**Hand-over after the visit: four-port OSFP cage with light pipes**

The customer builds data-centre switches. They need one cage that holds four OSFP modules side by side at the board's front edge, with light pipes that bring each port's status light to the panel. Volume is 100,000 a year.

**Fixed by the customer or the OSFP standard (mm)**
- Modules carry their own heat sinks. Body 22.58 x 13.0; port 22.88 x 13.3; pitch 23.23.
- With a module home, its latch pockets catch 23.5 behind the mouth and take a catch 3.2 high. Its stop faces are 65 behind the mouth. The heat sink has a channel along the middle of its top.
- Connectors stand on the board from 68 to 86 behind the mouth. The port floor is 0.7 above the board.
- The board starts 10 behind the mouth and is at least 2 thick; nothing may stand out below it. Connectors are soldered first; the cage follows without a second soldering, in plated holes of 1.15 ±0.05. The hole pattern is ours to choose.
- The panel goes on last, from the front. Cut-out 94.1 x 14.8, with a 2 hole above the middle of each port, centred 2.6 above the cut-out.
- One LED a port, 1.1 high, 95 behind the mouth and 2 left of the port's middle. Later boards may have four a port.

**Targets**
- A latched module holds a 125 N pull; a seated one stands a 100 N push.
- Insertion 40 N at most, unlatched withdrawal 30 N at most.
- An upside-down module stops before the connector.
- Every module is earthed on four sides, and the cage to the panel all round.
- Each module gives off 15 W, carried front to rear by air that warms by 15 °C. At least a quarter of the rear is open, with no rear opening over 7 mm in any direction.
- The cage is pushed home from above. The light parts go on afterwards by hand, and come off again.
- At most 20 mm above the board, 110 mm deep and 60 g complete.
- −55 to +85 °C.

**Design reasoning**

**What the ports ask for**

Two sides share each module's load: 62.5 N a side in pull, 50 N in push. A centred module has 0.15 mm of play on every side. Pitch less port leaves 0.35 mm between neighbours, and that gap rules the layout.

**1. One box with shared walls**

Four single cages would put two walls into 0.35 mm, so 0.175 mm each at most. A latch flap 3.2 mm wide and 8 mm long in that sheet buckles at π²EI/L² = 43 N, below 62.5 N. I use one box with three dividers of 0.35 mm. Shell and floor are 0.25 mm. All are half-hard 304 stainless, yield 760 MPa.

**2. Latch flaps between yielding and buckling**

A flap leans about 0.6 mm into the port. The module presses it flush at most, then it springs into the pocket and takes the pull end-on.
- **Wall flap, 3.2 x 8 mm.** Flush, with a rigid root: 1.5Etδ/L² = 1.5 x 193,000 x 0.25 x 0.61 / 8² = 690 MPa. As a pin-ended strut it bears 124 N. At 6 mm long it would yield (1,230 MPa); at 12 mm it would buckle at 55 N.
- **Divider flaps.** Each divider serves two ports, so two flaps of 1.375 mm share the 3.2 mm pocket height, one above the other. The thicker sheet needs 9.5 mm of length: 670 MPa flush, 104 N as a strut.

Both figures need the tip to stay lodged in the pocket. A free tip would bear only a quarter.

**3. Stops edge-on, and a key**

Stop shelves are bent out of the walls at 65 mm and meet the module with their edges. On a wall shelf, 50 N at 1.06 mm reach over a section 0.25 x 3.1 mm gives 130 MPa. Turned flat to the load, the same shelf would see about 1,600 MPa. The short root that joins shelf and wall also twists. As plain torsion that is 3 x 53 / (3.1 x 0.25²) = 820 MPa of shear, against a yield of about 440. So short a root departs from that formula, so it must be worked out in full, and the shelf made stronger if it yields, before a test.

A key hangs 2.5 mm from the roof into the heat sink's channel. It starts at 65.3 mm, so an upside-down module meets it 2.7 mm ahead of the connector.

**4. Tying five sheets together**

- Roof, sides and rear are one folded shell.
- The floor ends at 65 mm, clear of the connectors. Four windowed ears a side snap over lances in the shell.
- Each divider hooks five feet under the floor and one through the rear wall. Four pairs of tabs pass through the roof and fold left and right.
- The second tab pair moves 1.5 mm from divider to divider, which keys each to its place.

**5. Pins that give way in the hole**

Without solder, the pins must grip holes of 1.10 to 1.20 mm. A solid pin would have to cut or crush the plating, so each pin has an eye whose two beams close. Across corners the bellies measure 1.34 mm on the shell and 1.37 mm on the dividers, 0.14 to 0.27 mm over the hole. The solid necks measure 1.04 mm at most and pass freely.

There are 72 pins, half of them on the dividers. I estimate 26 N a shell pin and 70 N a divider pin, so about 3.5 kN for the cage. The pins reach 1.75 mm into the board. Their shoulders hold the cage 0.45 mm up, which puts the port floor at 0.70 mm.

**6. Earth fingers round every front edge**

Clips of 0.05 mm full-hard 301 wrap the front edges: eight long, two at the sides, three on the dividers. Their inner fingers stand 0.49 mm into the port, so a centred module presses each by 0.34 mm. That takes about 1 N a finger; 24 fingers at a friction of 0.3 add about 7 N to insertion. Outer arches stand 0.76 mm proud, and the panel presses them by about 0.25 mm. Under the floor they hang deeper than the 0.45 mm gap to the board, so the clips end 8.5 mm behind the mouth, ahead of the board.

**7. A rear wall that breathes and carries load**

Each port has four windows of 4.4 x 5 mm and two of 4.7 x 4.3 mm, 42% of its area. The bars between them carry the press force down to three rear pins a port. The air needed is 60 W / (1.2 x 1,005 x 15) = 3.3 l/s.

**8. Light parts as a separate set**

Pipes fixed to the roof beforehand would stand in the way of the press tool. Pipes beside the cage have no room: the cut-out leaves 0.5 mm. So four pipes ride on a carrier that clips over the shell after pressing.

- **Pipe.** Clear polycarbonate, 1.6 mm round, bent at a 4 mm centre radius. Light along the inner side of the bend strikes the outer skin at a sine of (4 − 0.8)/(4 + 0.8) = 0.67, above the 0.63 that total reflection needs. A 3.2 mm radius gives 0.60 and leaks. Near the panel the pipe steps 2 mm sideways and 1.2 mm up to its hole.
- **Carrier.** Two forks hold each pipe, and collars between them place it lengthwise. Three spare fork places a port stay flat for later lights.
- **Holder.** Black flame-retardant PA6 with four sockets. It stands on the board, so the pressing finger loads the board and not the LED. Toothed hooks catch under two arms cut from the rear wall. The pipe ends 0.55 mm above the LED.

**Making**

- **Shell, floor, dividers, carrier:** progressive dies. Bends have an inside radius of one thickness, and flaps are cut free before forming. Divider tabs and carrier forks leave the die open and are closed at assembly.
- **Springs:** fine progressive dies; nose curled last, with flat places for welds.
- **Pipes:** injection moulded in polished steel, parted along the middle line, gated at the leg's collar.
- **Holders:** injection moulded with a straight pull. Windows in the bridge let the mould form the backs of the teeth.
- **Bought finished:** nothing. Connectors and LEDs are the customer's.

**Assembly**

1. Stand the dividers in the floor and slide them 0.8 mm forward to hook in.
2. With a gauge in each port, lower the shell until the floor's ears snap.
3. Fold the tabs over the roof.
4. Push on the springs and spot weld them by laser.
5. Lay the pipes in the forks, close the forks, press on the holders.
6. At the customer: press in the cage, clip on the light set, fit the panel.

**Check against the brief**

| Target | Verdict |
|---|---|
| Port size, pitch, port floor | Met as drawn: 22.88 x 13.3, 23.23 and 0.70 mm |
| 125 N pull | 104 N against 62.5 N at the weakest flap, by calculation; lodging of the tip to be tested |
| 100 N push | Not shown: about 130 MPa in the worst shelf, but twist at its root may yield it; to be worked out, then tested |
| Insertion 40 N, withdrawal 30 N | To be tested with the connector |
| Upside-down module | Key stands 2.7 mm ahead of the connector; to be tested with a module |
| Earthing on four sides and to the panel | Met in layout; contact to be tested |
| Board: no solder, nothing below, pushed home from above | Met, 1.75 mm in 2 mm; press force to be tested |
| Rear a quarter open, 7 mm limit | Met in the rear wall itself: about a third with the hooks in place, largest window about 6.4 mm; the holders behind it shade more |
| 15 °C air rise | To be tested |
| LED and panel positions | Met at nominal sizes; only 0.2 mm is left round the pipe in its panel hole, so the fit is to be tested |
| Four lights a port later | Places provided; new pipes needed |
| Light set on and off by hand | To be tested; the hooks strain by up to 4% (1.5 x 0.9 x 0.3 / 3.2²), to be checked first against the PA6 grade |
| 20 mm high, 110 mm deep, 60 g | Met: 18.2 mm, 97.5 mm, 51 g |
| −55 to +85 °C | Steel and PC suit; PA6 hooks in the cold and pipe fit to be tested |
| 100,000 a year | Dies and moulds suit it; cavities and assembly time to be worked out |

Trade-offs, and what they leave open:
- The roof opening beside each key is 7.1 mm long and the slits round the wall latches 8.35 mm, so they shield less well than the rear.
- The flared finger tips stand about 0.15 mm into the port, and a module being withdrawn could catch them. Before release they must be flared less, or set back into their slots after fitting.
- The floor's ears spring 0.35 mm over 3.7 mm and may take a set: with a rigid root that is 1,850 MPa. How far the floor's own bending relieves it must be worked out; if too little, the lances must stand out less.
- Folded tabs stand 0.5 mm above the roof, so the press tool needs relief there.
- The holders stand in the air path, behind the lower windows and part of the upper ones. If 3.3 l/s doesn't pass, they must shrink.

design.py (build123d, millimetres) builds the pieces and their assembly, and ends with product, the parts list, where each made piece names the folder of its shop programs. Its other words: bodies: what moves as one, the first standing still; joins: how the copies of a body hold; joints: a tree, each at 0 in the pose drawn; after: joints that move first; loose: taken away before the rest moves; flexible: thin and springy; order: each copy with the way it comes from, and how far; show: about six seconds of the product at work; set: formed after fitting; bends: pressed aside as the other moves; part_of: the larger machine; limbs: a latch, tab or flap that bends as part of its piece; yearly: how many are made in a year; spec: the ratings, loads, sizes and flows of such a product; turn: leaves its place by turning.

FILE: design.py
"""OSFP 1 x 4 ganged cage with its clip-on set of four light pipes."""
from math import atan2, degrees, hypot, radians, tan

from build123d import *


# Cage: y runs back from the mouth, z up from the underside of the floor
PORTS, PORT_W, PORT_H, PITCH = 4, 22.88, 13.3, 23.23  # OSFP cage, for modules of 22.58 x 13
T = 0.25  # strip of shell, floor and carrier, bent to an inside radius of one thickness
DIVIDER_T = round(PITCH - PORT_W, 2)
W, L, H = (PORTS - 1) * PITCH + PORT_W + 2 * T, 88, PORT_H + 2 * T
PORT_X = [(i - (PORTS - 1) / 2) * PITCH for i in range(PORTS)]
DIVIDER_X = [x + PITCH / 2 for x in PORT_X[:-1]]
LAP, PLAY, SLOT_PLAY = 0.02, 0.2, 0.05  # where sheet laps over sheet, along a slot, and across it
SLIT, DIVIDER_SLIT, RELIEF = 0.35, 0.45, 0.2  # the cut round a tab, and how far it runs past the bend
WALL_L, WALL_TOP = L - 2 * T - PLAY, 12.9  # the side walls end ahead of the rear bends, and below the roof's
VENTS, VENT_PITCH, VENT_W, VENT_L, VENT_Y = 7, 3.1, 2.3, 4, 74.7
KEY_Y, KEY_W, KEY_L = 68.5, 6.4, 3  # hangs from the roof and stops a module that is upside down
# Latch flaps stand 0.6 into the port. Under a pull the tip lodges in the module's pocket, so a flap is a strut held at both ends
LATCH_TIP, LATCH_Z, LATCH_W, LATCH_L, LATCH_ANGLE = 23.5, 5.6, 3.2, 8, 4.5
STOP_Y, STOP_Z, STOP_W, STOP_L, STOP_WINDOW = 65, 4.5, 3.1, 1.6, 3  # shelves inside the windows, which the module meets edge-on
# A divider serves two ports: its two flaps, and its two stops, lie one above the other
DIVIDER_LATCH_L, DIVIDER_LATCH_ANGLE, DIVIDER_STOP_L = 9.5, 3.7, 1.8
DIVIDER_LATCH_W, DIVIDER_LATCH_DZ = (LATCH_W - DIVIDER_SLIT) / 2, (LATCH_W + DIVIDER_SLIT) / 4
LANCE_W, LANCE_L, LANCE_ANGLE, CLIP_LANCE_ANGLE = 1.4, 1.7, 15, 12
CATCH_W, CATCH_L = 2, 2.2  # windows that snap over the lances
WRAP_L, WRAP_EAR_L, WRAP_EAR_H, WRAP_CATCH_Y, WRAP_CATCH_Z = 1.3, 4.4, 5, 84.4, 2.8
# Rear wall: air windows above each connector, with bars that shield and carry the press force down to the pins
BACK_VENTS, BACK_PITCH, BACK_W, BACK_H, BACK_Z = 4, 5.2, 4.4, 5, 7.7
ARM_X, ARM_TIP, ARM_Z, ARM_H = 1.85, 4.4, 4, 1.8  # two cranked arms a port take a pipe holder's hooks
ARM_WINDOW_W, ARM_WINDOW_H, ARM_WINDOW_Z = 4.7, 4.3, 2.5  # the arms are cut from these, and the hooks give way into them

# Eye-of-needle pins, for plated holes of 1.15 +-0.05; the solid neck and nose measure 1.04 across corners at most
PIN_PITCH, REAR_PIN_PITCH = 7.75, 3.7
PIN_Y = [14.3 + PIN_PITCH * i for i in range(8)] + [74.9 + REAR_PIN_PITCH * i for i in range(4)]
PIN_L, PIN_TIP, SHOULDER_W, STANDOFF = 2.2, 0.6, 2, 0.45
PIN_W, PIN_NECK, EYE_L, EYE_Z = 1.32, 0.98, 1.5, -1.1
PIN_LEG = 1.25  # thicknesses: a pin of the shell goes in with about 26 N, one of a divider with 70
BACK_PINS = 3  # behind each port

# Floor, and what ties the dividers to floor, roof and rear wall
FLOOR_L = 65  # open behind this for the connectors
RIM_FROM, RIM_H = 9.5, 2.9
EAR_Y, EAR_W, EAR_H, EAR_CATCH_Z = [12 + 16.5 * i for i in range(4)], 4, 6, 4.2
TAB_Y, TAB_W, TAB_REACH = [14.2 + 22 * i for i in range(4)], 2.2, 2.1
LEAD_IN = 0.4  # on tabs, toes, slots and hooks
TAB_ARCH = 0.25  # a tab arches over the slot's edge on a radius of one thickness, and its tip bears on the roof
TAB_KEY = 1.5  # the second pair of tabs steps forward from divider to divider, and keys each to its place
DIVIDER_TABS = [[TAB_Y[0], TAB_Y[1] - step, *TAB_Y[2:]] for step in (-TAB_KEY, 0, TAB_KEY)]
PEGS = [(6.2, 1.2), (47.8, 4.6)]  # place and width of the plain tabs that end flush with the roof
SLOT_W = DIVIDER_T + 2 * SLOT_PLAY
FOOT_Y, FOOT_NECK, FOOT_TOE = [PIN_Y[0] + PIN_PITCH * (i - 0.5) for i in (-1, 0, 2, 4, 6)], 1.4, 0.8  # the first ties the mouth
BRACE_Z, BRACE_NECK = 5.5, 5  # a like foot passes through the rear wall, whose slot comes down behind its toe

# EMI springs; those of the floor repeat those of the roof
FOIL, NOSE_R, FOIL_R = 0.05, 0.2, 1  # thickness of the foil
LAND_Y, CREST_Y, BAR_Y, BAR_END, WELD_Y, WELD_D = 1.2, 3.6, 6.2, 7.6, 7, 0.6
OUTER_RISE, INNER_RISE = 0.75, 0.45  # a panel cut-out of 94.1 x 14.8 presses the arches by 0.25, a module the fingers by 0.3
FOIL_SLIT, SLIT_FROM, SLIT_TO = 0.25, 1.6, 5.8
TIP_W, TIP_FROM, TIP_END = 1.2, 7, 8.5
TIP_FLARE, BAR_FLARE, FLARE_L = 0.1, 0.2, 0.5  # tips and bar turn away from the wall, and lead the clip over its edge
POCKET_W, POCKET_L = 1.5, 1.1  # slots behind the bar, in which the finger tips slide; narrowed to clear the bends
LONG_W, LONG_FINGERS, LONG_PITCH, LONG_ARCHES = 21.6, 8, 2.9, 7
SIDE_W, SIDE_FINGERS, SIDE_PITCH = 12.2, 4, 3.2

# Light pipe set, in the cage's coordinates as it sits when fitted
CARRIER_Y, CARRIER_W, CARRIER_R = 24.5, 14.5, 1
CLIP_W, CLIP_Z, CLIP_CATCH_Z = 5, 8.7, 10
FORKS, FORK_PITCH, FORK_W, FORK_L, FORK_SLIT, FORK_ROOT = 4, 4, 2.5, 3.2, 0.5, 5.6
FORK_Y = FORK_ROOT - RELIEF - 1.5 * T
FORK_FLARE, FORK_WRAP = 0.15, 48  # a fork opens wider than the pipe, and is then closed so many degrees over it
PIPE_D, PIPE_Z, PIPE_R, PIPE_TIP, LEG_Y = 1.6, 15.7, 4, 1, 95
PIPE_X = -FORK_PITCH / 2  # the second fork; the nose steps over to the middle of the port
NOSE_RISE = 1.2  # and up, which leaves a web of 1.6 between the panel's cut-out and a hole of 2 for the pipe
STEP_FROM, STEP_TO, STEP_R = 9, 15.5, 8
COLLAR_D, COLLAR_L = 2.2, 1.2  # two collars lie between the forks; a third seats on the holder
COLLAR_Y = FORK_Y - (T + COLLAR_L) / 2 - SLOT_PLAY
HOLDER_W, HOLDER_D, HOLDER_H, HOLDER_R, DRAFT = 16, 4.4, 8.5, 1.8, 1
HOLDER_Z = 1.2  # holder and pipe end 0.55 above a board LED that is 1.1 high
STUD_W, STUD_D, STUD_Y = 1.6, 0.9, 1.35  # it stands on the board on two studs behind
STEM_W, STEM_L, STEM_PITCH = 1.2, 2.4, 3.4  # and on two stems in front
SOCKETS, SOCKET_PITCH, SOCKET_D = 4, 2.4, 1.72
RIBS, RIB_D, RIB_L, RIB_LEAD, RIB_BORE = 4, 0.6, 1.2, 0.8, 1.4  # crush ribs in each socket, 0.2 tight on the pipe
END_HOLE_D, END_HOLE_PITCH = 1.4, 12
BRIDGE_W, BRIDGE_H, BRIDGE_Z, CHEEK_T, CHEEK_L = 9.5, 1.2, 6.8, 1.25, 2
HOOKS, HOOK_W, HOOK_T, HOOK_H, HOOK_DRAFT = 3, 2.6, 0.9, 4.1, 2
TOOTH_W, TOOTH, TOOTH_BACK, HOOK_PLAY = 1.2, 0.32, 0.3, 0.1  # a tooth on each outer hook snaps under its arm
HOLDER_X, HOLDER_PARTING = PIPE_X + SOCKET_PITCH / 2, BRIDGE_Z - HOLDER_Z
HOOK_X, HOOK_BACK = (BRIDGE_W - HOOK_W) / 2, L + HOOK_PLAY + HOOK_T

X, Y, Z = Vector(1, 0, 0), Vector(0, 1, 0), Vector(0, 0, 1)
FROM_Y = (Align.CENTER, Align.MIN)


def row(count, pitch):
    return [(i - (count - 1) / 2) * pitch for i in range(count)]


def folded(corners, t=T, r=None):
    """Section of a bent sheet, from the corners of its middle line and its inside radius."""
    corners = [Vector(corner) for corner in corners]
    ways = [(b - a).normalized() for a, b in zip(corners, corners[1:])]
    with BuildSketch() as section:
        with BuildLine():
            for skin in (Z * t / 2, -Z * t / 2):
                last = corners[0] + skin.cross(ways[0])
                for corner, before, after in zip(corners[1:], ways, ways[1:]):
                    setback = ((r or t) + t / 2) * tan(radians(before.get_angle(after) / 2))
                    leg = Line(last, corner - before * setback + skin.cross(before))
                    last = corner + after * setback + skin.cross(after)
                    TangentArc(leg @ 1, last, tangent=before)
                Line(last, corners[-1] + skin.cross(ways[-1]))
            for end in (0, -1):
                Line(corners[end] + skin.cross(ways[end]), corners[end] - skin.cross(ways[end]))
        make_face()
    return section.sketch


def bend_tabs(roots, along, toward, width, length, angle, t=T, slit=SLIT, window=None):
    """Cuts tabs free on three sides and bends them; their roots lie in the middle of the sheet."""
    setback, allowance = 1.5 * t * tan(radians(angle / 2)), 1.5 * t * radians(angle)
    corner = X * (RELIEF + setback)
    tip = corner + X.rotate(Axis.Z, angle) * (length - RELIEF - allowance + setback)
    with BuildPart() as tab:
        with BuildSketch(Plane.XZ):
            add(folded([(0, 0), corner, tip], t))
        extrude(amount=width / 2, both=True)
    with Locations(*[Plane(root, along, toward) for root in roots]):
        Box(window or length + slit, width + 2 * slit, t, align=(Align.MIN, Align.CENTER, Align.CENTER), mode=Mode.SUBTRACT)
        add(tab.part)


def pin(t):
    """A compliant pin with its shoulder, hanging from the edge of a wall."""
    eye, end = PIN_W / 2 - PIN_LEG * t, PIN_NECK / 2 - PIN_LEG * t
    with BuildSketch() as sketch:
        with BuildLine():
            Polyline((0, 2 * T), (SHOULDER_W / 2, 2 * T), (SHOULDER_W / 2, -STANDOFF), (PIN_NECK / 2, -STANDOFF),
                     (PIN_W / 2, EYE_Z), (PIN_NECK / 2, EYE_Z - EYE_L / 2), (PIN_TIP / 2, -PIN_L), (0, -PIN_L))
            mirror(about=Plane.YZ)
        make_face()
        with Locations((0, EYE_Z)):
            Polygon((eye, 0), (end, EYE_L / 2), (-end, EYE_L / 2), (-eye, 0), (-end, -EYE_L / 2), (end, -EYE_L / 2), mode=Mode.SUBTRACT)
        low, _, high = sketch.face().inner_wires()[0].vertices().group_by(Axis.Y)
        fillet(low + high, end)
    return sketch.sketch


def wall(length, top, t, over_rim):
    """Outline of a side wall or divider in y and z, with its pins and the slots for the finger tips."""
    with BuildSketch() as sketch:
        Rectangle(length, top, align=Align.MIN)
        Rectangle(FLOOR_L + PLAY, T, align=Align.MIN, mode=Mode.SUBTRACT)
        if over_rim:
            with Locations((RIM_FROM - PLAY, 0)):
                Rectangle(FLOOR_L - RIM_FROM + 2 * PLAY, 2 * T, align=Align.MIN, mode=Mode.SUBTRACT)
        with Locations(*[(y, 0) for y in PIN_Y]):
            add(pin(t))
        with Locations(*[(BAR_END + POCKET_L / 2, H / 2 + z) for z in row(SIDE_FINGERS, SIDE_PITCH)]):
            Rectangle(POCKET_L, POCKET_W, mode=Mode.SUBTRACT)
    return sketch.sketch


def pockets():
    """Slots for the finger tips across roof or floor."""
    with BuildSketch() as sketch:
        with Locations(*[(x + dx, BAR_END) for x in PORT_X for dx in row(LONG_FINGERS, LONG_PITCH)]):
            Rectangle(POCKET_W, POCKET_L, align=FROM_Y)
    return sketch.sketch


def side_wall():
    x = W / 2 - T / 2
    with BuildPart() as part:
        with BuildSketch(Plane.YZ.offset(x)):
            add(wall(WALL_L, WALL_TOP, T, over_rim=True))
        extrude(amount=T / 2, both=True)
        bend_tabs([(x, LATCH_TIP - LATCH_L, LATCH_Z)], Y, -X, LATCH_W, LATCH_L, LATCH_ANGLE)
        bend_tabs([(x, STOP_Y + STOP_W / 2, STOP_Z - STOP_WINDOW / 2)], Z, -X, STOP_W, STOP_L, 90, window=STOP_WINDOW)
        # Lances that carry the floor by its ears, and those for the carrier's clip and the rear wall's flange
        bend_tabs([(x, y, EAR_CATCH_Z - LAP - LANCE_L) for y in EAR_Y], Z, X, LANCE_W, LANCE_L, LANCE_ANGLE)
        bend_tabs([(x, CARRIER_Y, CLIP_CATCH_Z + PLAY + LANCE_L)], -Z, X, LANCE_W, LANCE_L, CLIP_LANCE_ANGLE)
        bend_tabs([(x, WRAP_CATCH_Y + SLOT_PLAY + LANCE_L, WRAP_CATCH_Z)], -Y, X, LANCE_W, LANCE_L, LANCE_ANGLE)
    return part.part


def rear_wall():
    wrap, y = W / 2 + LAP + T / 2, L - T / 2
    root, arm_y = ARM_X - 1.5 * T - RELIEF, HOOK_BACK + LAP + T / 2
    arms = [(x + HOLDER_X, hand) for x in PORT_X for hand in (-1, 1)]
    with BuildPart() as part:
        # Flanges that wrap the side walls and lock on their lances
        with BuildSketch():
            add(folded([(0, y), (wrap, y), (wrap, L - WRAP_L)]))
        extrude(amount=WALL_TOP)
        with BuildSketch(Plane.YZ.offset(wrap)):
            with Locations((L - WRAP_EAR_L, 0)):
                Rectangle(WRAP_EAR_L - WRAP_L, WRAP_EAR_H, align=Align.MIN)
            with Locations((WRAP_CATCH_Y + CATCH_L / 2, WRAP_CATCH_Z)):
                Rectangle(CATCH_L, CATCH_W, mode=Mode.SUBTRACT)
        extrude(amount=T / 2, both=True)
        mirror(about=Plane.YZ)
        with BuildSketch(Plane.YZ):
            add(folded([(WALL_L, H - T / 2), (y, H - T / 2), (y, WALL_TOP)]))
        extrude(amount=W / 2 - 4 * T, both=True)
        # Windows for the air and the arms, and flared slots that come down over the dividers' braces
        with BuildSketch(Plane.XZ.offset(-y)):
            with Locations(*[(x + dx, BACK_Z) for x in PORT_X for dx in row(BACK_VENTS, BACK_PITCH)]):
                RectangleRounded(BACK_W, BACK_H, 2 * T, align=FROM_Y)
            with Locations(*[(x + hand * (root + ARM_WINDOW_W / 2), ARM_WINDOW_Z) for x, hand in arms]):
                Rectangle(ARM_WINDOW_W, ARM_WINDOW_H, align=FROM_Y)
            with Locations(*[(x, 0) for x in DIVIDER_X]):
                Rectangle(SLOT_W, BRACE_Z + SLOT_PLAY, align=FROM_Y)
                Trapezoid(SLOT_W + 2 * LEAD_IN, LEAD_IN, 45, align=FROM_Y)
        extrude(amount=T / 2, both=True, mode=Mode.SUBTRACT)
        # Each arm passes between two hooks of a holder, and turns out behind the outer one
        with BuildSketch(Plane.XY.offset(ARM_Z)):
            for x, hand in arms:
                add(folded([(x + hand * dx, at) for dx, at in ((root, y), (ARM_X, y), (ARM_X, arm_y), (ARM_TIP, arm_y))]))
        extrude(amount=ARM_H, dir=Z)
        with BuildSketch(Plane.XZ.offset(-y)):
            with Locations(*[(x + dx, 0) for x in PORT_X for dx in row(BACK_PINS, PIN_PITCH)]):
                add(pin(T))
        extrude(amount=T / 2, both=True)
    return part.part


def make_shell():
    side, roof = W / 2 - T / 2, H - T / 2
    with BuildPart() as shell:
        with BuildSketch(Plane.XZ):
            add(folded([(-side, WALL_TOP), (-side, roof), (side, roof), (side, WALL_TOP)]))
        extrude(amount=-WALL_L)
        with BuildSketch(Plane.XY.offset(H)):
            add(pockets())
            with Locations(*[(x + dx, VENT_Y) for x in PORT_X for dx in row(VENTS, VENT_PITCH)]):
                RectangleRounded(VENT_W, VENT_L, T)
            with Locations(*[(x, y) for x, tabs in zip(DIVIDER_X, DIVIDER_TABS) for y in tabs]):
                Rectangle(SLOT_W, 2 * TAB_W + DIVIDER_SLIT + PLAY)
            for y, width in PEGS:
                with Locations(*[(x, y) for x in DIVIDER_X]):
                    Rectangle(SLOT_W, width + PLAY)
        extrude(amount=-T, mode=Mode.SUBTRACT)
        bend_tabs([(x + RELIEF + 1.5 * T, KEY_Y, roof) for x in PORT_X], -X, -Z, KEY_W, KEY_L, 90)
        right = side_wall()
        add([right, right.mirror(Plane.YZ), rear_wall()])
    return shell.part


def make_floor():
    rim = W / 2 + LAP + T / 2
    pins = [y for y in PIN_Y if y < FLOOR_L]
    with BuildPart() as floor:
        # Plate, and a rim with four ears that snap over the lances of the side wall
        Box(W / 2 - 2 * T, FLOOR_L, T, align=Align.MIN)
        Box(W / 2, RIM_FROM - SLIT, T, align=Align.MIN)
        with BuildSketch(Plane.XZ.offset(-RIM_FROM)):
            add(folded([(0, T / 2), (rim, T / 2), (rim, RIM_H)]))
        extrude(amount=RIM_FROM - FLOOR_L)
        with BuildSketch(Plane.YZ.offset(rim)):
            with Locations(*[(y, 3 * T) for y in EAR_Y]):
                RectangleRounded(EAR_W, EAR_H - 3 * T, 2 * T, align=FROM_Y)
        extrude(amount=T / 2, both=True)
        with Locations(*[(rim, y, EAR_CATCH_Z - CATCH_L / 2) for y in EAR_Y]):
            Box(T, CATCH_W, CATCH_L, mode=Mode.SUBTRACT)
        # The wall's pins pass through the bend; the slots' edges keep the wall from giving way inward
        with Locations(*[(W / 2 - T - SLOT_PLAY, y, 0) for y in pins]):
            Box(4 * T, SHOULDER_W + PLAY, 3 * T, align=(Align.MIN, Align.CENTER, Align.MIN), mode=Mode.SUBTRACT)
        mirror(about=Plane.YZ)
        with BuildSketch():
            add(pockets())
            # Slots for the dividers' pins and feet, longer by the way that a divider slides to hook in
            for places, width in ((pins, SHOULDER_W), (FOOT_Y, FOOT_NECK)):
                with Locations(*[(x, y + FOOT_TOE / 2) for x in DIVIDER_X for y in places]):
                    Rectangle(SLOT_W, width + FOOT_TOE + PLAY)
        extrude(amount=T, mode=Mode.SUBTRACT)
    return floor.part


def tab_pair(as_stamped):
    """Two tabs with tapered ends, which pass up through a sheet on z = 0 and are folded left and right over it."""
    t = DIVIDER_T
    crown, fold = T + t / 2 + TAB_ARCH, atan2(TAB_REACH, -TAB_ARCH)
    tab_l = crown + hypot(TAB_REACH, TAB_ARCH) - 1.5 * t * (2 * tan(fold / 2) - fold)
    with BuildPart() as tab:
        with BuildSketch(Plane.XZ.offset(-(TAB_W + DIVIDER_SLIT) / 2)):
            if as_stamped:
                Rectangle(t, tab_l, align=FROM_Y)
            else:
                add(folded([(0, 0), (0, crown), (TAB_REACH, crown - TAB_ARCH)], t))
        extrude(amount=TAB_W / 2, both=True)
        end = tab.faces().sort_by(Axis.Z if as_stamped else Axis.X)[-1]
        chamfer(end.edges().group_by(SortBy.LENGTH)[0], LEAD_IN)
    return [tab.part, tab.part.rotate(Axis.Z, 180)]


def divider(tabs, as_stamped):
    t, back, top = DIVIDER_T, L - T, H - T
    with BuildPart() as part:
        with BuildSketch(Plane.YZ) as outline:
            add(wall(back, top, t, over_rim=False))
            chamfer(outline.vertices().sort_by_distance((back, top))[0], LEAD_IN)
            for y, width in PEGS:
                with Locations((y, top)):
                    Rectangle(width, T, align=FROM_Y)
            # Feet whose ramped toes hook forward under the floor, and upward behind the rear wall
            for places, neck in (([(y - FOOT_NECK / 2, 0) for y in FOOT_Y], FOOT_NECK), ([Plane((L, BRACE_Z), -Y, -Z)], BRACE_NECK)):
                with Locations(*places):
                    Polygon((-FOOT_TOE, -STANDOFF), (neck, -STANDOFF), (neck, T), (0, T), (0, -LAP),
                            (LEAD_IN - FOOT_TOE, -LAP), (-FOOT_TOE, -LEAD_IN / 2), align=None)
                    with Locations((0, -LAP)):
                        Rectangle(FOOT_TOE + DIVIDER_SLIT, DIVIDER_SLIT, align=(Align.MAX, Align.MIN), mode=Mode.SUBTRACT)
        extrude(amount=t / 2, both=True)
        # A latch flap and a stop for the port on each side
        for hand in (-1, 1):
            bend_tabs([(0, LATCH_TIP - DIVIDER_LATCH_L, LATCH_Z + hand * DIVIDER_LATCH_DZ)], Y, hand * X,
                      DIVIDER_LATCH_W, DIVIDER_LATCH_L, DIVIDER_LATCH_ANGLE, t, DIVIDER_SLIT)
            bend_tabs([(0, STOP_Y + STOP_W / 2, STOP_Z + hand * (DIVIDER_STOP_L + DIVIDER_SLIT / 2))], -hand * Z, hand * X,
                      STOP_W, DIVIDER_STOP_L, 90, t, DIVIDER_SLIT)
        with Locations(*[(0, y, top) for y in tabs]):
            add(tab_pair(as_stamped))
    return part.part


def make_left_divider(as_stamped=False):
    return divider(DIVIDER_TABS[0], as_stamped)


def make_middle_divider(as_stamped=False):
    return divider(DIVIDER_TABS[1], as_stamped)


def make_right_divider(as_stamped=False):
    return divider(DIVIDER_TABS[2], as_stamped)

def spring(width, fingers, pitch, wall_t, arches=0):
    """EMI clip round the front edge of a wall that lies about z = 0. Free fingers press on the module;
    on an outer wall the upper leaf is a row of arches for the panel, tied by a bar that is welded down."""
    skin, nose = (wall_t + FOIL) / 2, NOSE_R + FOIL / 2
    low = -skin if arches else -nose
    high = low + 2 * nose
    heel = TIP_END - FLARE_L
    dip = INNER_RISE * (heel - BAR_END) / (BAR_END - CREST_Y)
    finger = [(0, low), (LAND_Y, low), (CREST_Y, -skin - INNER_RISE), (heel, dip - skin), (TIP_END, -skin - TIP_FLARE)]
    arch = [(0, high), (LAND_Y, high), (CREST_Y, skin + OUTER_RISE), (BAR_Y, skin), (BAR_END, skin), (BAR_END + FLARE_L, skin + BAR_FLARE)]
    with BuildPart() as clip:
        with BuildSketch(Plane.YZ):
            with Locations((0, low + nose)):
                Circle(NOSE_R + FOIL)
                Circle(NOSE_R, mode=Mode.SUBTRACT)
            split(bisect_by=Plane.YZ, keep=Keep.BOTTOM)
            add(folded(finger, FOIL, FOIL_R))
            add(folded(arch if arches else [(y, -z) for y, z in finger], FOIL, FOIL_R))
        extrude(amount=width / 2, both=True)
        # Slits between the fingers, and their narrow tips
        with BuildSketch(Plane.XY.offset(low + nose)):
            with Locations(*[(x, SLIT_FROM) for x in row(fingers - 1, pitch)]):
                Rectangle(FOIL_SLIT, TIP_END, align=FROM_Y)
            with Locations(*[(x, TIP_FROM) for x in row(fingers + 1, pitch)]):
                Rectangle(pitch - TIP_W, TIP_END, align=FROM_Y)
        extrude(amount=-2 * OUTER_RISE, both=not arches, mode=Mode.SUBTRACT)
        if arches:
            with BuildSketch(Plane.XY.offset(low + nose)):
                with Locations(*[(x, SLIT_FROM) for x in row(arches - 1, pitch)]):
                    Rectangle(FOIL_SLIT, SLIT_TO - SLIT_FROM, align=FROM_Y)
                with Locations(*[(x, WELD_Y) for x in row(fingers, pitch)]):
                    Circle(WELD_D / 2)
            extrude(amount=2 * OUTER_RISE, mode=Mode.SUBTRACT)
    return clip.part


def make_long_spring():
    return spring(LONG_W, LONG_FINGERS, LONG_PITCH, T, LONG_ARCHES)


def make_side_spring():
    return spring(SIDE_W, SIDE_FINGERS, SIDE_PITCH, T, SIDE_FINGERS)


def make_divider_spring():
    return spring(SIDE_W, SIDE_FINGERS, SIDE_PITCH, DIVIDER_T)


def fork_seat():
    """The room between the open prongs of a fork, toward y."""
    with BuildSketch() as sketch:
        Circle(PIPE_D / 2)
        Polygon((PIPE_D / 2, 0), (PIPE_D / 2 + FORK_FLARE, FORK_W / 2), (-PIPE_D / 2 - FORK_FLARE, FORK_W / 2), (-PIPE_D / 2, 0), align=None)
    return sketch.sketch


def make_carrier(as_stamped=False):
    """About the middle of its underside."""
    clip, rise = W / 2 + LAP + T / 2, PIPE_Z - H
    flat_seat = FORK_ROOT - RELIEF - 1.5 * T * radians(90) - (rise - 2 * T)
    spares = [x + dx for x in PORT_X for dx in row(FORKS, FORK_PITCH) if dx != PIPE_X]
    with BuildPart() as carrier:
        with BuildSketch():
            RectangleRounded(W - 3 * T, CARRIER_W, CARRIER_R)
        extrude(amount=T)
        # Clips that snap over the lances of the side walls
        with BuildSketch(Plane.XZ):
            add(folded([(-clip, CLIP_Z - H), (-clip, T / 2), (clip, T / 2), (clip, CLIP_Z - H)]))
        extrude(amount=CLIP_W / 2, both=True)
        with Locations(*[(hand * clip, 0, CLIP_CATCH_Z + CATCH_L / 2 - H) for hand in (-1, 1)]):
            Box(T, CATCH_W, CATCH_L, mode=Mode.SUBTRACT)
        # Spare forks, for sets with more pipes, stay flat
        with BuildSketch():
            with Locations(*[(x, -FORK_ROOT) for x in spares]):
                Rectangle(FORK_W + 2 * FORK_SLIT, FORK_L + FORK_SLIT, align=FROM_Y)
                Rectangle(FORK_W, FORK_L, align=FROM_Y, mode=Mode.SUBTRACT)
            with Locations(*[(x, -flat_seat) for x in spares]):
                add(fork_seat())
            mirror(about=Plane.XZ)
        extrude(amount=T, mode=Mode.SUBTRACT)
        # Two raised forks for each pipe. A die curls their prongs over it, down to a stop, so that they hold without biting
        for hand in (-1, 1):
            bend_tabs([(x + PIPE_X, hand * FORK_ROOT, T / 2) for x in PORT_X], -hand * Y, Z, FORK_W, FORK_L, 90, slit=FORK_SLIT)
        with BuildSketch(Plane.XZ):
            with Locations(*[(x + PIPE_X, rise) for x in PORT_X]):
                add(fork_seat())
                if not as_stamped:
                    Rectangle(FORK_W, FORK_W, align=FROM_Y)
        extrude(amount=CARRIER_W / 2, both=True, mode=Mode.SUBTRACT)
        if not as_stamped:
            with BuildSketch(*[Plane.XZ.offset(hand * FORK_Y) for hand in (-1, 1)]):
                with Locations(*[(x + PIPE_X, rise) for x in PORT_X]):
                    Circle(FORK_W / 2)
                    Circle(PIPE_D / 2, mode=Mode.SUBTRACT)
                    Polygon((0, 0), *[X.rotate(Axis.Z, a) * FORK_W for a in (FORK_WRAP, 180 - FORK_WRAP)], align=None, mode=Mode.SUBTRACT)
            extrude(amount=T / 2, both=True)
    return carrier.part


def pipe_run():
    """Corners of the pipe's run, from above the leg to the nose."""
    top = PIPE_Z - HOLDER_Z
    return [(0, 0, top), (0, STEP_TO - LEG_Y, top), (-PIPE_X, STEP_FROM - LEG_Y, top + NOSE_RISE), (-PIPE_X, PIPE_TIP - LEG_Y, top + NOSE_RISE)]


def make_pipe():
    """About the face that looks down on the board's LED."""
    top = PIPE_Z - HOLDER_Z
    with BuildPart() as pipe:
        with BuildLine():
            Line((0, 0, 0), (0, 0, top - PIPE_R))
            TangentArc((0, 0, top - PIPE_R), (0, -PIPE_R, top), tangent=Z)
            FilletPolyline((0, -PIPE_R, top), *pipe_run()[1:], radius=STEP_R)
        with BuildSketch():
            Circle(PIPE_D / 2)
        sweep()
        with Locations(*[Plane((0, CARRIER_Y + hand * COLLAR_Y - LEG_Y, top), X, Y) for hand in (-1, 1)], (0, 0, HOLDER_H + COLLAR_L / 2)):
            Cylinder(COLLAR_D / 2, COLLAR_L)
    return pipe.part


def tooth_windows():
    """The openings in a holder's bridge, through which the mould forms the backs of the teeth."""
    crest = ARM_Z - HOOK_PLAY - TOOTH_BACK - HOLDER_Z
    hook = HOOK_BACK - LEG_Y - (HOLDER_PARTING - crest) * tan(radians(HOOK_DRAFT))
    with BuildPart() as windows:
        with BuildSketch(Plane.XY.offset(crest)):
            with Locations(*[(hand * HOOK_X, hook) for hand in (-1, 1)]):
                Rectangle(TOOTH_W - HOOK_PLAY, TOOTH_W, align=FROM_Y)
        extrude(amount=HOLDER_H - crest, taper=-HOOK_DRAFT)
    return windows.part


def make_holder():
    """About the middle of its underside."""
    parting, above, below = Plane.XY.offset(HOLDER_PARTING), HOLDER_H - HOLDER_PARTING, -HOLDER_PARTING
    back, tip, catch, board = HOOK_BACK - LEG_Y, HOLDER_PARTING - HOOK_H, ARM_Z - HOOK_PLAY - HOLDER_Z, -HOLDER_Z - STANDOFF
    with BuildPart() as holder:
        with BuildSketch(parting) as body:
            RectangleRounded(HOLDER_W, HOLDER_D, HOLDER_R)
        extrude(amount=above, taper=DRAFT)
        extrude(body.sketch, amount=below, taper=DRAFT)
        # The bridge reaches to the rear wall, and its hooks hang between the wall and the arms
        with BuildSketch(parting):
            Rectangle(BRIDGE_W, HOOK_T - back, align=(Align.CENTER, Align.MAX))
        extrude(amount=BRIDGE_H, taper=DRAFT)
        with BuildSketch(parting):
            with Locations(*[(x, back) for x in row(HOOKS, HOOK_X)]):
                Rectangle(HOOK_W, HOOK_T, align=(Align.CENTER, Align.MAX))
            with GridLocations(BRIDGE_W - CHEEK_T, 0, 2, 1):
                Rectangle(CHEEK_T, HOLDER_D / 2 + CHEEK_L, align=(Align.CENTER, Align.MAX))
        extrude(amount=-HOOK_H, taper=HOOK_DRAFT)
        tips = holder.edges().filter_by(Axis.Y).filter_by_position(Axis.Z, tip - LAP, tip + LAP).filter_by_position(Axis.Y, back - HOOK_T, back)
        chamfer(tips, LEAD_IN)
        add(tooth_windows(), mode=Mode.SUBTRACT)
        with BuildSketch(*[Plane.YZ.offset(hand * HOOK_X) for hand in (-1, 1)]):
            Polygon((back - HOOK_T / 2, tip), (back, tip), (back + TOOTH, catch - TOOTH_BACK), (back, catch), (back - HOOK_T / 2, catch), align=None)
        extrude(amount=TOOTH_W / 2, both=True)
        # The board takes the finger that presses it home
        with BuildSketch(parting):
            with Locations(*[(x, -HOLDER_D / 4) for x in row(2, STEM_PITCH)]):
                Rectangle(STEM_W, STEM_L, align=(Align.CENTER, Align.MAX))
        extrude(amount=board + below, taper=DRAFT)
        with BuildSketch():
            with Locations(*[(x, STUD_Y) for x in row(2, END_HOLE_PITCH)]):
                Rectangle(STUD_W, STUD_D)
        extrude(amount=board, taper=DRAFT)
        # Sockets and end holes; the pipe touches only the ribs, so that air stays round it
        with BuildSketch(parting) as holes:
            with GridLocations(SOCKET_PITCH, 0, SOCKETS, 1):
                Circle(SOCKET_D / 2)
            with GridLocations(END_HOLE_PITCH, 0, 2, 1):
                Circle(END_HOLE_D / 2)
        extrude(amount=above, taper=-DRAFT / 2, mode=Mode.SUBTRACT)
        extrude(holes.sketch, amount=below, taper=-DRAFT / 2, mode=Mode.SUBTRACT)
        with BuildPart(mode=Mode.PRIVATE) as rib:
            Cylinder(RIB_D / 2, RIB_L + RIB_LEAD, align=(Align.CENTER, Align.CENTER, Align.MIN))
            top = rib.faces().sort_by(Axis.Z)[-1]
            chamfer(top.edges(), RIB_D / 3, RIB_LEAD, reference=top)
        with Locations(*[(x, 0, HOLDER_PARTING) for x in row(SOCKETS, SOCKET_PITCH)]):
            with PolarLocations((RIB_BORE + RIB_D) / 2, RIBS, 180 / RIBS):
                add(rib.part)
    return holder.part


CAGE = Pos(0, 0, PIN_L)
SET_X, SET_Y = 14, 160
SET_TILT = degrees(atan2(CLIP_Z + STANDOFF, LEG_Y - HOLDER_D / 4 - STEM_L - CARRIER_Y + CLIP_W / 2))
SET = Pos(SET_X, SET_Y, 0) * Rot(SET_TILT, 0, 0) * Pos(0, CLIP_W / 2 - CARRIER_Y, -CLIP_Z)
WRIST, NOSE_UP, APPROACH = Pos(0, LEG_Y + 40, ARM_Z + ARM_H), SET_TILT + 6.5, 45
SET_WAY = (CAGE * WRIST).position - (SET * WRIST).position

if __name__ == "__main__":
    pipe, holder = make_pipe(), make_holder()
    long_spring, side_spring, divider_spring = make_long_spring(), make_side_spring(), make_divider_spring()
    assembly = Compound(children=[
        CAGE * make_shell(),  # Shell-1
        CAGE * make_floor(),  # Floor-1
        CAGE * Pos(DIVIDER_X[0], 0, 0) * make_left_divider(),  # Left divider-1
        CAGE * Pos(DIVIDER_X[1], 0, 0) * make_middle_divider(),  # Middle divider-1
        CAGE * Pos(DIVIDER_X[2], 0, 0) * make_right_divider(),  # Right divider-1
        *[CAGE * Pos(x, 0, H - T / 2) * long_spring for x in PORT_X],  # Long spring
        *[CAGE * Pos(x, 0, T / 2) * Rot(0, 180, 0) * long_spring for x in PORT_X],  # Long spring
        *[CAGE * Pos(hand * (W - T) / 2, 0, H / 2) * Rot(0, hand * 90, 0) * side_spring for hand in (-1, 1)],  # Side spring
        *[CAGE * Pos(x, 0, H / 2) * Rot(0, 90, 0) * divider_spring for x in DIVIDER_X],  # Divider spring
        SET * Pos(0, CARRIER_Y, H) * make_carrier(),  # Carrier-1
        *[SET * Pos(x + PIPE_X, LEG_Y, HOLDER_Z) * pipe for x in PORT_X],  # Light pipe
        *[SET * Pos(x + HOLDER_X, LEG_Y, HOLDER_Z) * holder for x in PORT_X],  # Holder
    ])


def copies(piece, count, first=1):
    return [f"{piece}-{i}" for i in range(first, first + count)]


def latch(name, copy, place, x, hand, z, width, length, angle):
    """A flap that leans toward hand, and that a module presses flush with its wall."""
    root, half = LATCH_TIP - length + RELIEF, (width + SLIT) / 2
    return {"name": name, "of": copy, "box": [[x - 1.2, root, z - half], [x + 1.2, LATCH_TIP + SLIT / 2, z + half]],
            "at": [place + x, root, PIN_L + z], "axis": [0, 0, hand], "range": [0, angle]}


def hook(name, copy, place, hand):
    """An outer hook of a holder, which gives way toward the rear wall while its tooth passes the arm."""
    x, y, half = hand * HOOK_X, HOOK_BACK - HOOK_T / 2, HOOK_W / 2 + PLAY
    return {"name": name, "of": copy, "box": [[x - half, y - LEG_Y - HOOK_T, 0], [x + half, y - LEG_Y + HOOK_T, HOLDER_PARTING - PLAY]],
            "at": list((SET * Pos(place + HOLDER_X + x, y, BRIDGE_Z - PLAY)).position), "axis": [-1, 0, 0], "range": [0, HOOK_BEND]}


DIVIDERS = ["Left divider-1", "Middle divider-1", "Right divider-1"]
NOSES, SIDES = copies("Divider spring", PORTS - 1), copies("Side spring", 2)
TOPS, BOTTOMS = copies("Long spring", PORTS), copies("Long spring", PORTS, PORTS + 1)
PIPES, HOLDERS = copies("Light pipe", PORTS), copies("Holder", PORTS)
HANDS = {"left": -1, "right": 1}
LATCHES = [latch(f"{side} wall latch", "Shell-1", 0, hand * (W - T) / 2, -hand, LATCH_Z, LATCH_W, LATCH_L, LATCH_ANGLE)
           for side, hand in HANDS.items()]
LATCHES += [latch(f"{side} latch {i + 1}", DIVIDERS[i], x, 0, hand, LATCH_Z + hand * DIVIDER_LATCH_DZ,
                  DIVIDER_LATCH_W, DIVIDER_LATCH_L, DIVIDER_LATCH_ANGLE)
            for i, x in enumerate(DIVIDER_X) for side, hand in HANDS.items()]
HOOK_BEND = degrees(atan2(TOOTH, BRIDGE_Z - ARM_Z + TOOTH_BACK))
TEETH_MEET = SET_TILT + degrees(atan2(ARM_H + HOOK_PLAY + TOOTH_BACK, WRIST.position.Y - HOOK_BACK))
SNAPS = [hook(f"{side} hook {i + 1}", HOLDERS[i], x, hand) for i, x in enumerate(PORT_X) for side, hand in HANDS.items()]
PULL, PUSH = 125, 100  # N on a latched module, shared by two flaps or by two stops
WALL_STOP_Z = STOP_Z - STOP_WINDOW / 2 + RELIEF + 1.5 * T
DIVIDER_STOP_Z = STOP_Z + DIVIDER_STOP_L + DIVIDER_SLIT / 2 - RELIEF - 1.5 * DIVIDER_T
# The flaps and pins spring, so the strip is ordered, and the dies are set, in this temper
STEEL = {"material": "stainless steel 304", "temper": "half hard to ASTM A666: yield 760 MPa, tensile 1035 MPa", "finish": "stainless steel"}
SPRING = {"material": "stainless spring steel 301", "temper": "full hard", "finish": "stainless steel", "flexible": True}

product = {
    "name": "OSFP 1x4 ganged cage with light pipes",
    "yearly": 100000,
    "pieces": {
        "Shell": {"folder": "shell", **STEEL},
        "Floor": {"folder": "floor", **STEEL},
        "Left divider": {"folder": "left_divider", **STEEL, "set": True},
        "Middle divider": {"folder": "middle_divider", **STEEL, "set": True},
        "Right divider": {"folder": "right_divider", **STEEL, "set": True},
        "Long spring": {"folder": "long_spring", **SPRING},
        "Side spring": {"folder": "side_spring", **SPRING},
        "Divider spring": {"folder": "divider_spring", **SPRING},
        "Carrier": {"folder": "carrier", **STEEL, "flexible": True, "set": True},  # its clips spring
        "Light pipe": {"folder": "pipe", "material": "PC", "finish": "clear"},
        "Holder": {"folder": "holder", "material": "PA6 V0", "finish": "black plastic"},
    },
    "bodies": {"cage": ["Shell-1"], "pipe set": ["Carrier-1", *PIPES, *HOLDERS]},
    "joins": [
        ["Floor-1", "Shell-1", "snap"],
        *[[d, "Shell-1", "stake"] for d in DIVIDERS],  # tabs folded over the roof, not upset; the feet only hook under floor and rear wall
        *[[s, "Shell-1", "weld"] for s in TOPS + SIDES],  # laser spots: at the holes in each bar, and on the lands of the divider springs
        *[[s, "Floor-1", "weld"] for s in BOTTOMS],
        *[[s, d, "weld"] for s, d in zip(NOSES, DIVIDERS)],
        *[[p, "Carrier-1", "crimp"] for p in PIPES],  # laid into the open forks, which are then closed
        *[[p, h, "press"] for p, h in zip(PIPES, HOLDERS)],  # on the crush ribs, up to the collar
    ],
    "joints": [{"name": "fit", "type": "turn-slide", "on": "cage", "moves": "pipe set", "loose": True,
                "at": list((SET * WRIST).position), "axis": list(SET_WAY.normalized()), "about": [-1, 0, 0],
                "range": {"slide": [0, SET_WAY.length], "turn": [0, NOSE_UP]}, "after": {"fit.slide": APPROACH, "fit.turn": NOSE_UP}}],
    "limbs": LATCHES + SNAPS,
    "bends": [["Carrier-1", "Shell-1"]],
    "order": [
        {"put": ["Floor-1"]},
        {"put": DIVIDERS, "path": [[0, FOOT_TOE, 0], [0, 0, 8]]},
        {"put": ["Shell-1"], "from": [0, 0, 1], "travel": 20},  # with a gauge in each port, which keeps the dividers upright
        {"put": SIDES + NOSES, "from": [0, -1, 0], "travel": 12},
        {"put": TOPS + BOTTOMS, "from": [0, -1, 0], "travel": 12},
        {"group": "pipe set", "steps": [
            {"put": ["Carrier-1"]},
            {"put": PIPES, "from": list(Z.rotate(Axis.X, SET_TILT)), "travel": 6},
            {"put": HOLDERS, "from": list(-Z.rotate(Axis.X, SET_TILT)), "travel": 12},
        ]},
        {"put": ["@pipe set"], "from": [0, 0, 1], "travel": 20},
    ],
    "show": [
        {"move": {flap["name"]: flap["range"][1] for flap in LATCHES}, "seconds": 0.8},
        {"move": {flap["name"]: 0 for flap in LATCHES}, "seconds": 0.4},
        {"move": {"fit.slide": APPROACH}, "seconds": 0.7},
        {"move": {"fit.turn": NOSE_UP}, "seconds": 0.5},
        {"move": {"fit.slide": SET_WAY.length}, "seconds": 1.3},
        {"move": {"fit.turn": TEETH_MEET, **{snap["name"]: HOOK_BEND for snap in SNAPS}}, "seconds": 0.5},
        {"move": {"fit.turn": SET_TILT}, "seconds": 0.5},
        {"move": {snap["name"]: 0 for snap in SNAPS}, "seconds": 0.2},
        {"light": True, "seconds": 1.1},
    ],
    "part_of": "network switch",
    # The watts are those of four modules; the cage itself takes none
    "spec": {"mates": [["Shell-1", "OSFP cage"]], "air": {"in": [0, -1, 0], "watts": 60, "rise": 15}, "celsius": [-55, 85], "grams": 51,
             "loads": [{"on": copy, "newtons": abs(force) / 2, "way": [0, force / abs(force), 0], "at": [x, y, PIN_L + z]} for copy, force, x, y, z in (
                 ("Shell-1", -PULL, W / 2 - 3 * T, LATCH_TIP, LATCH_Z), (DIVIDERS[1], -PULL, 2 * T, LATCH_TIP, LATCH_Z + DIVIDER_LATCH_DZ),
                 ("Shell-1", PUSH, W / 2 - 4 * T, STOP_Y, WALL_STOP_Z), (DIVIDERS[1], PUSH, 3 * T, STOP_Y, DIVIDER_STOP_Z))]},
}
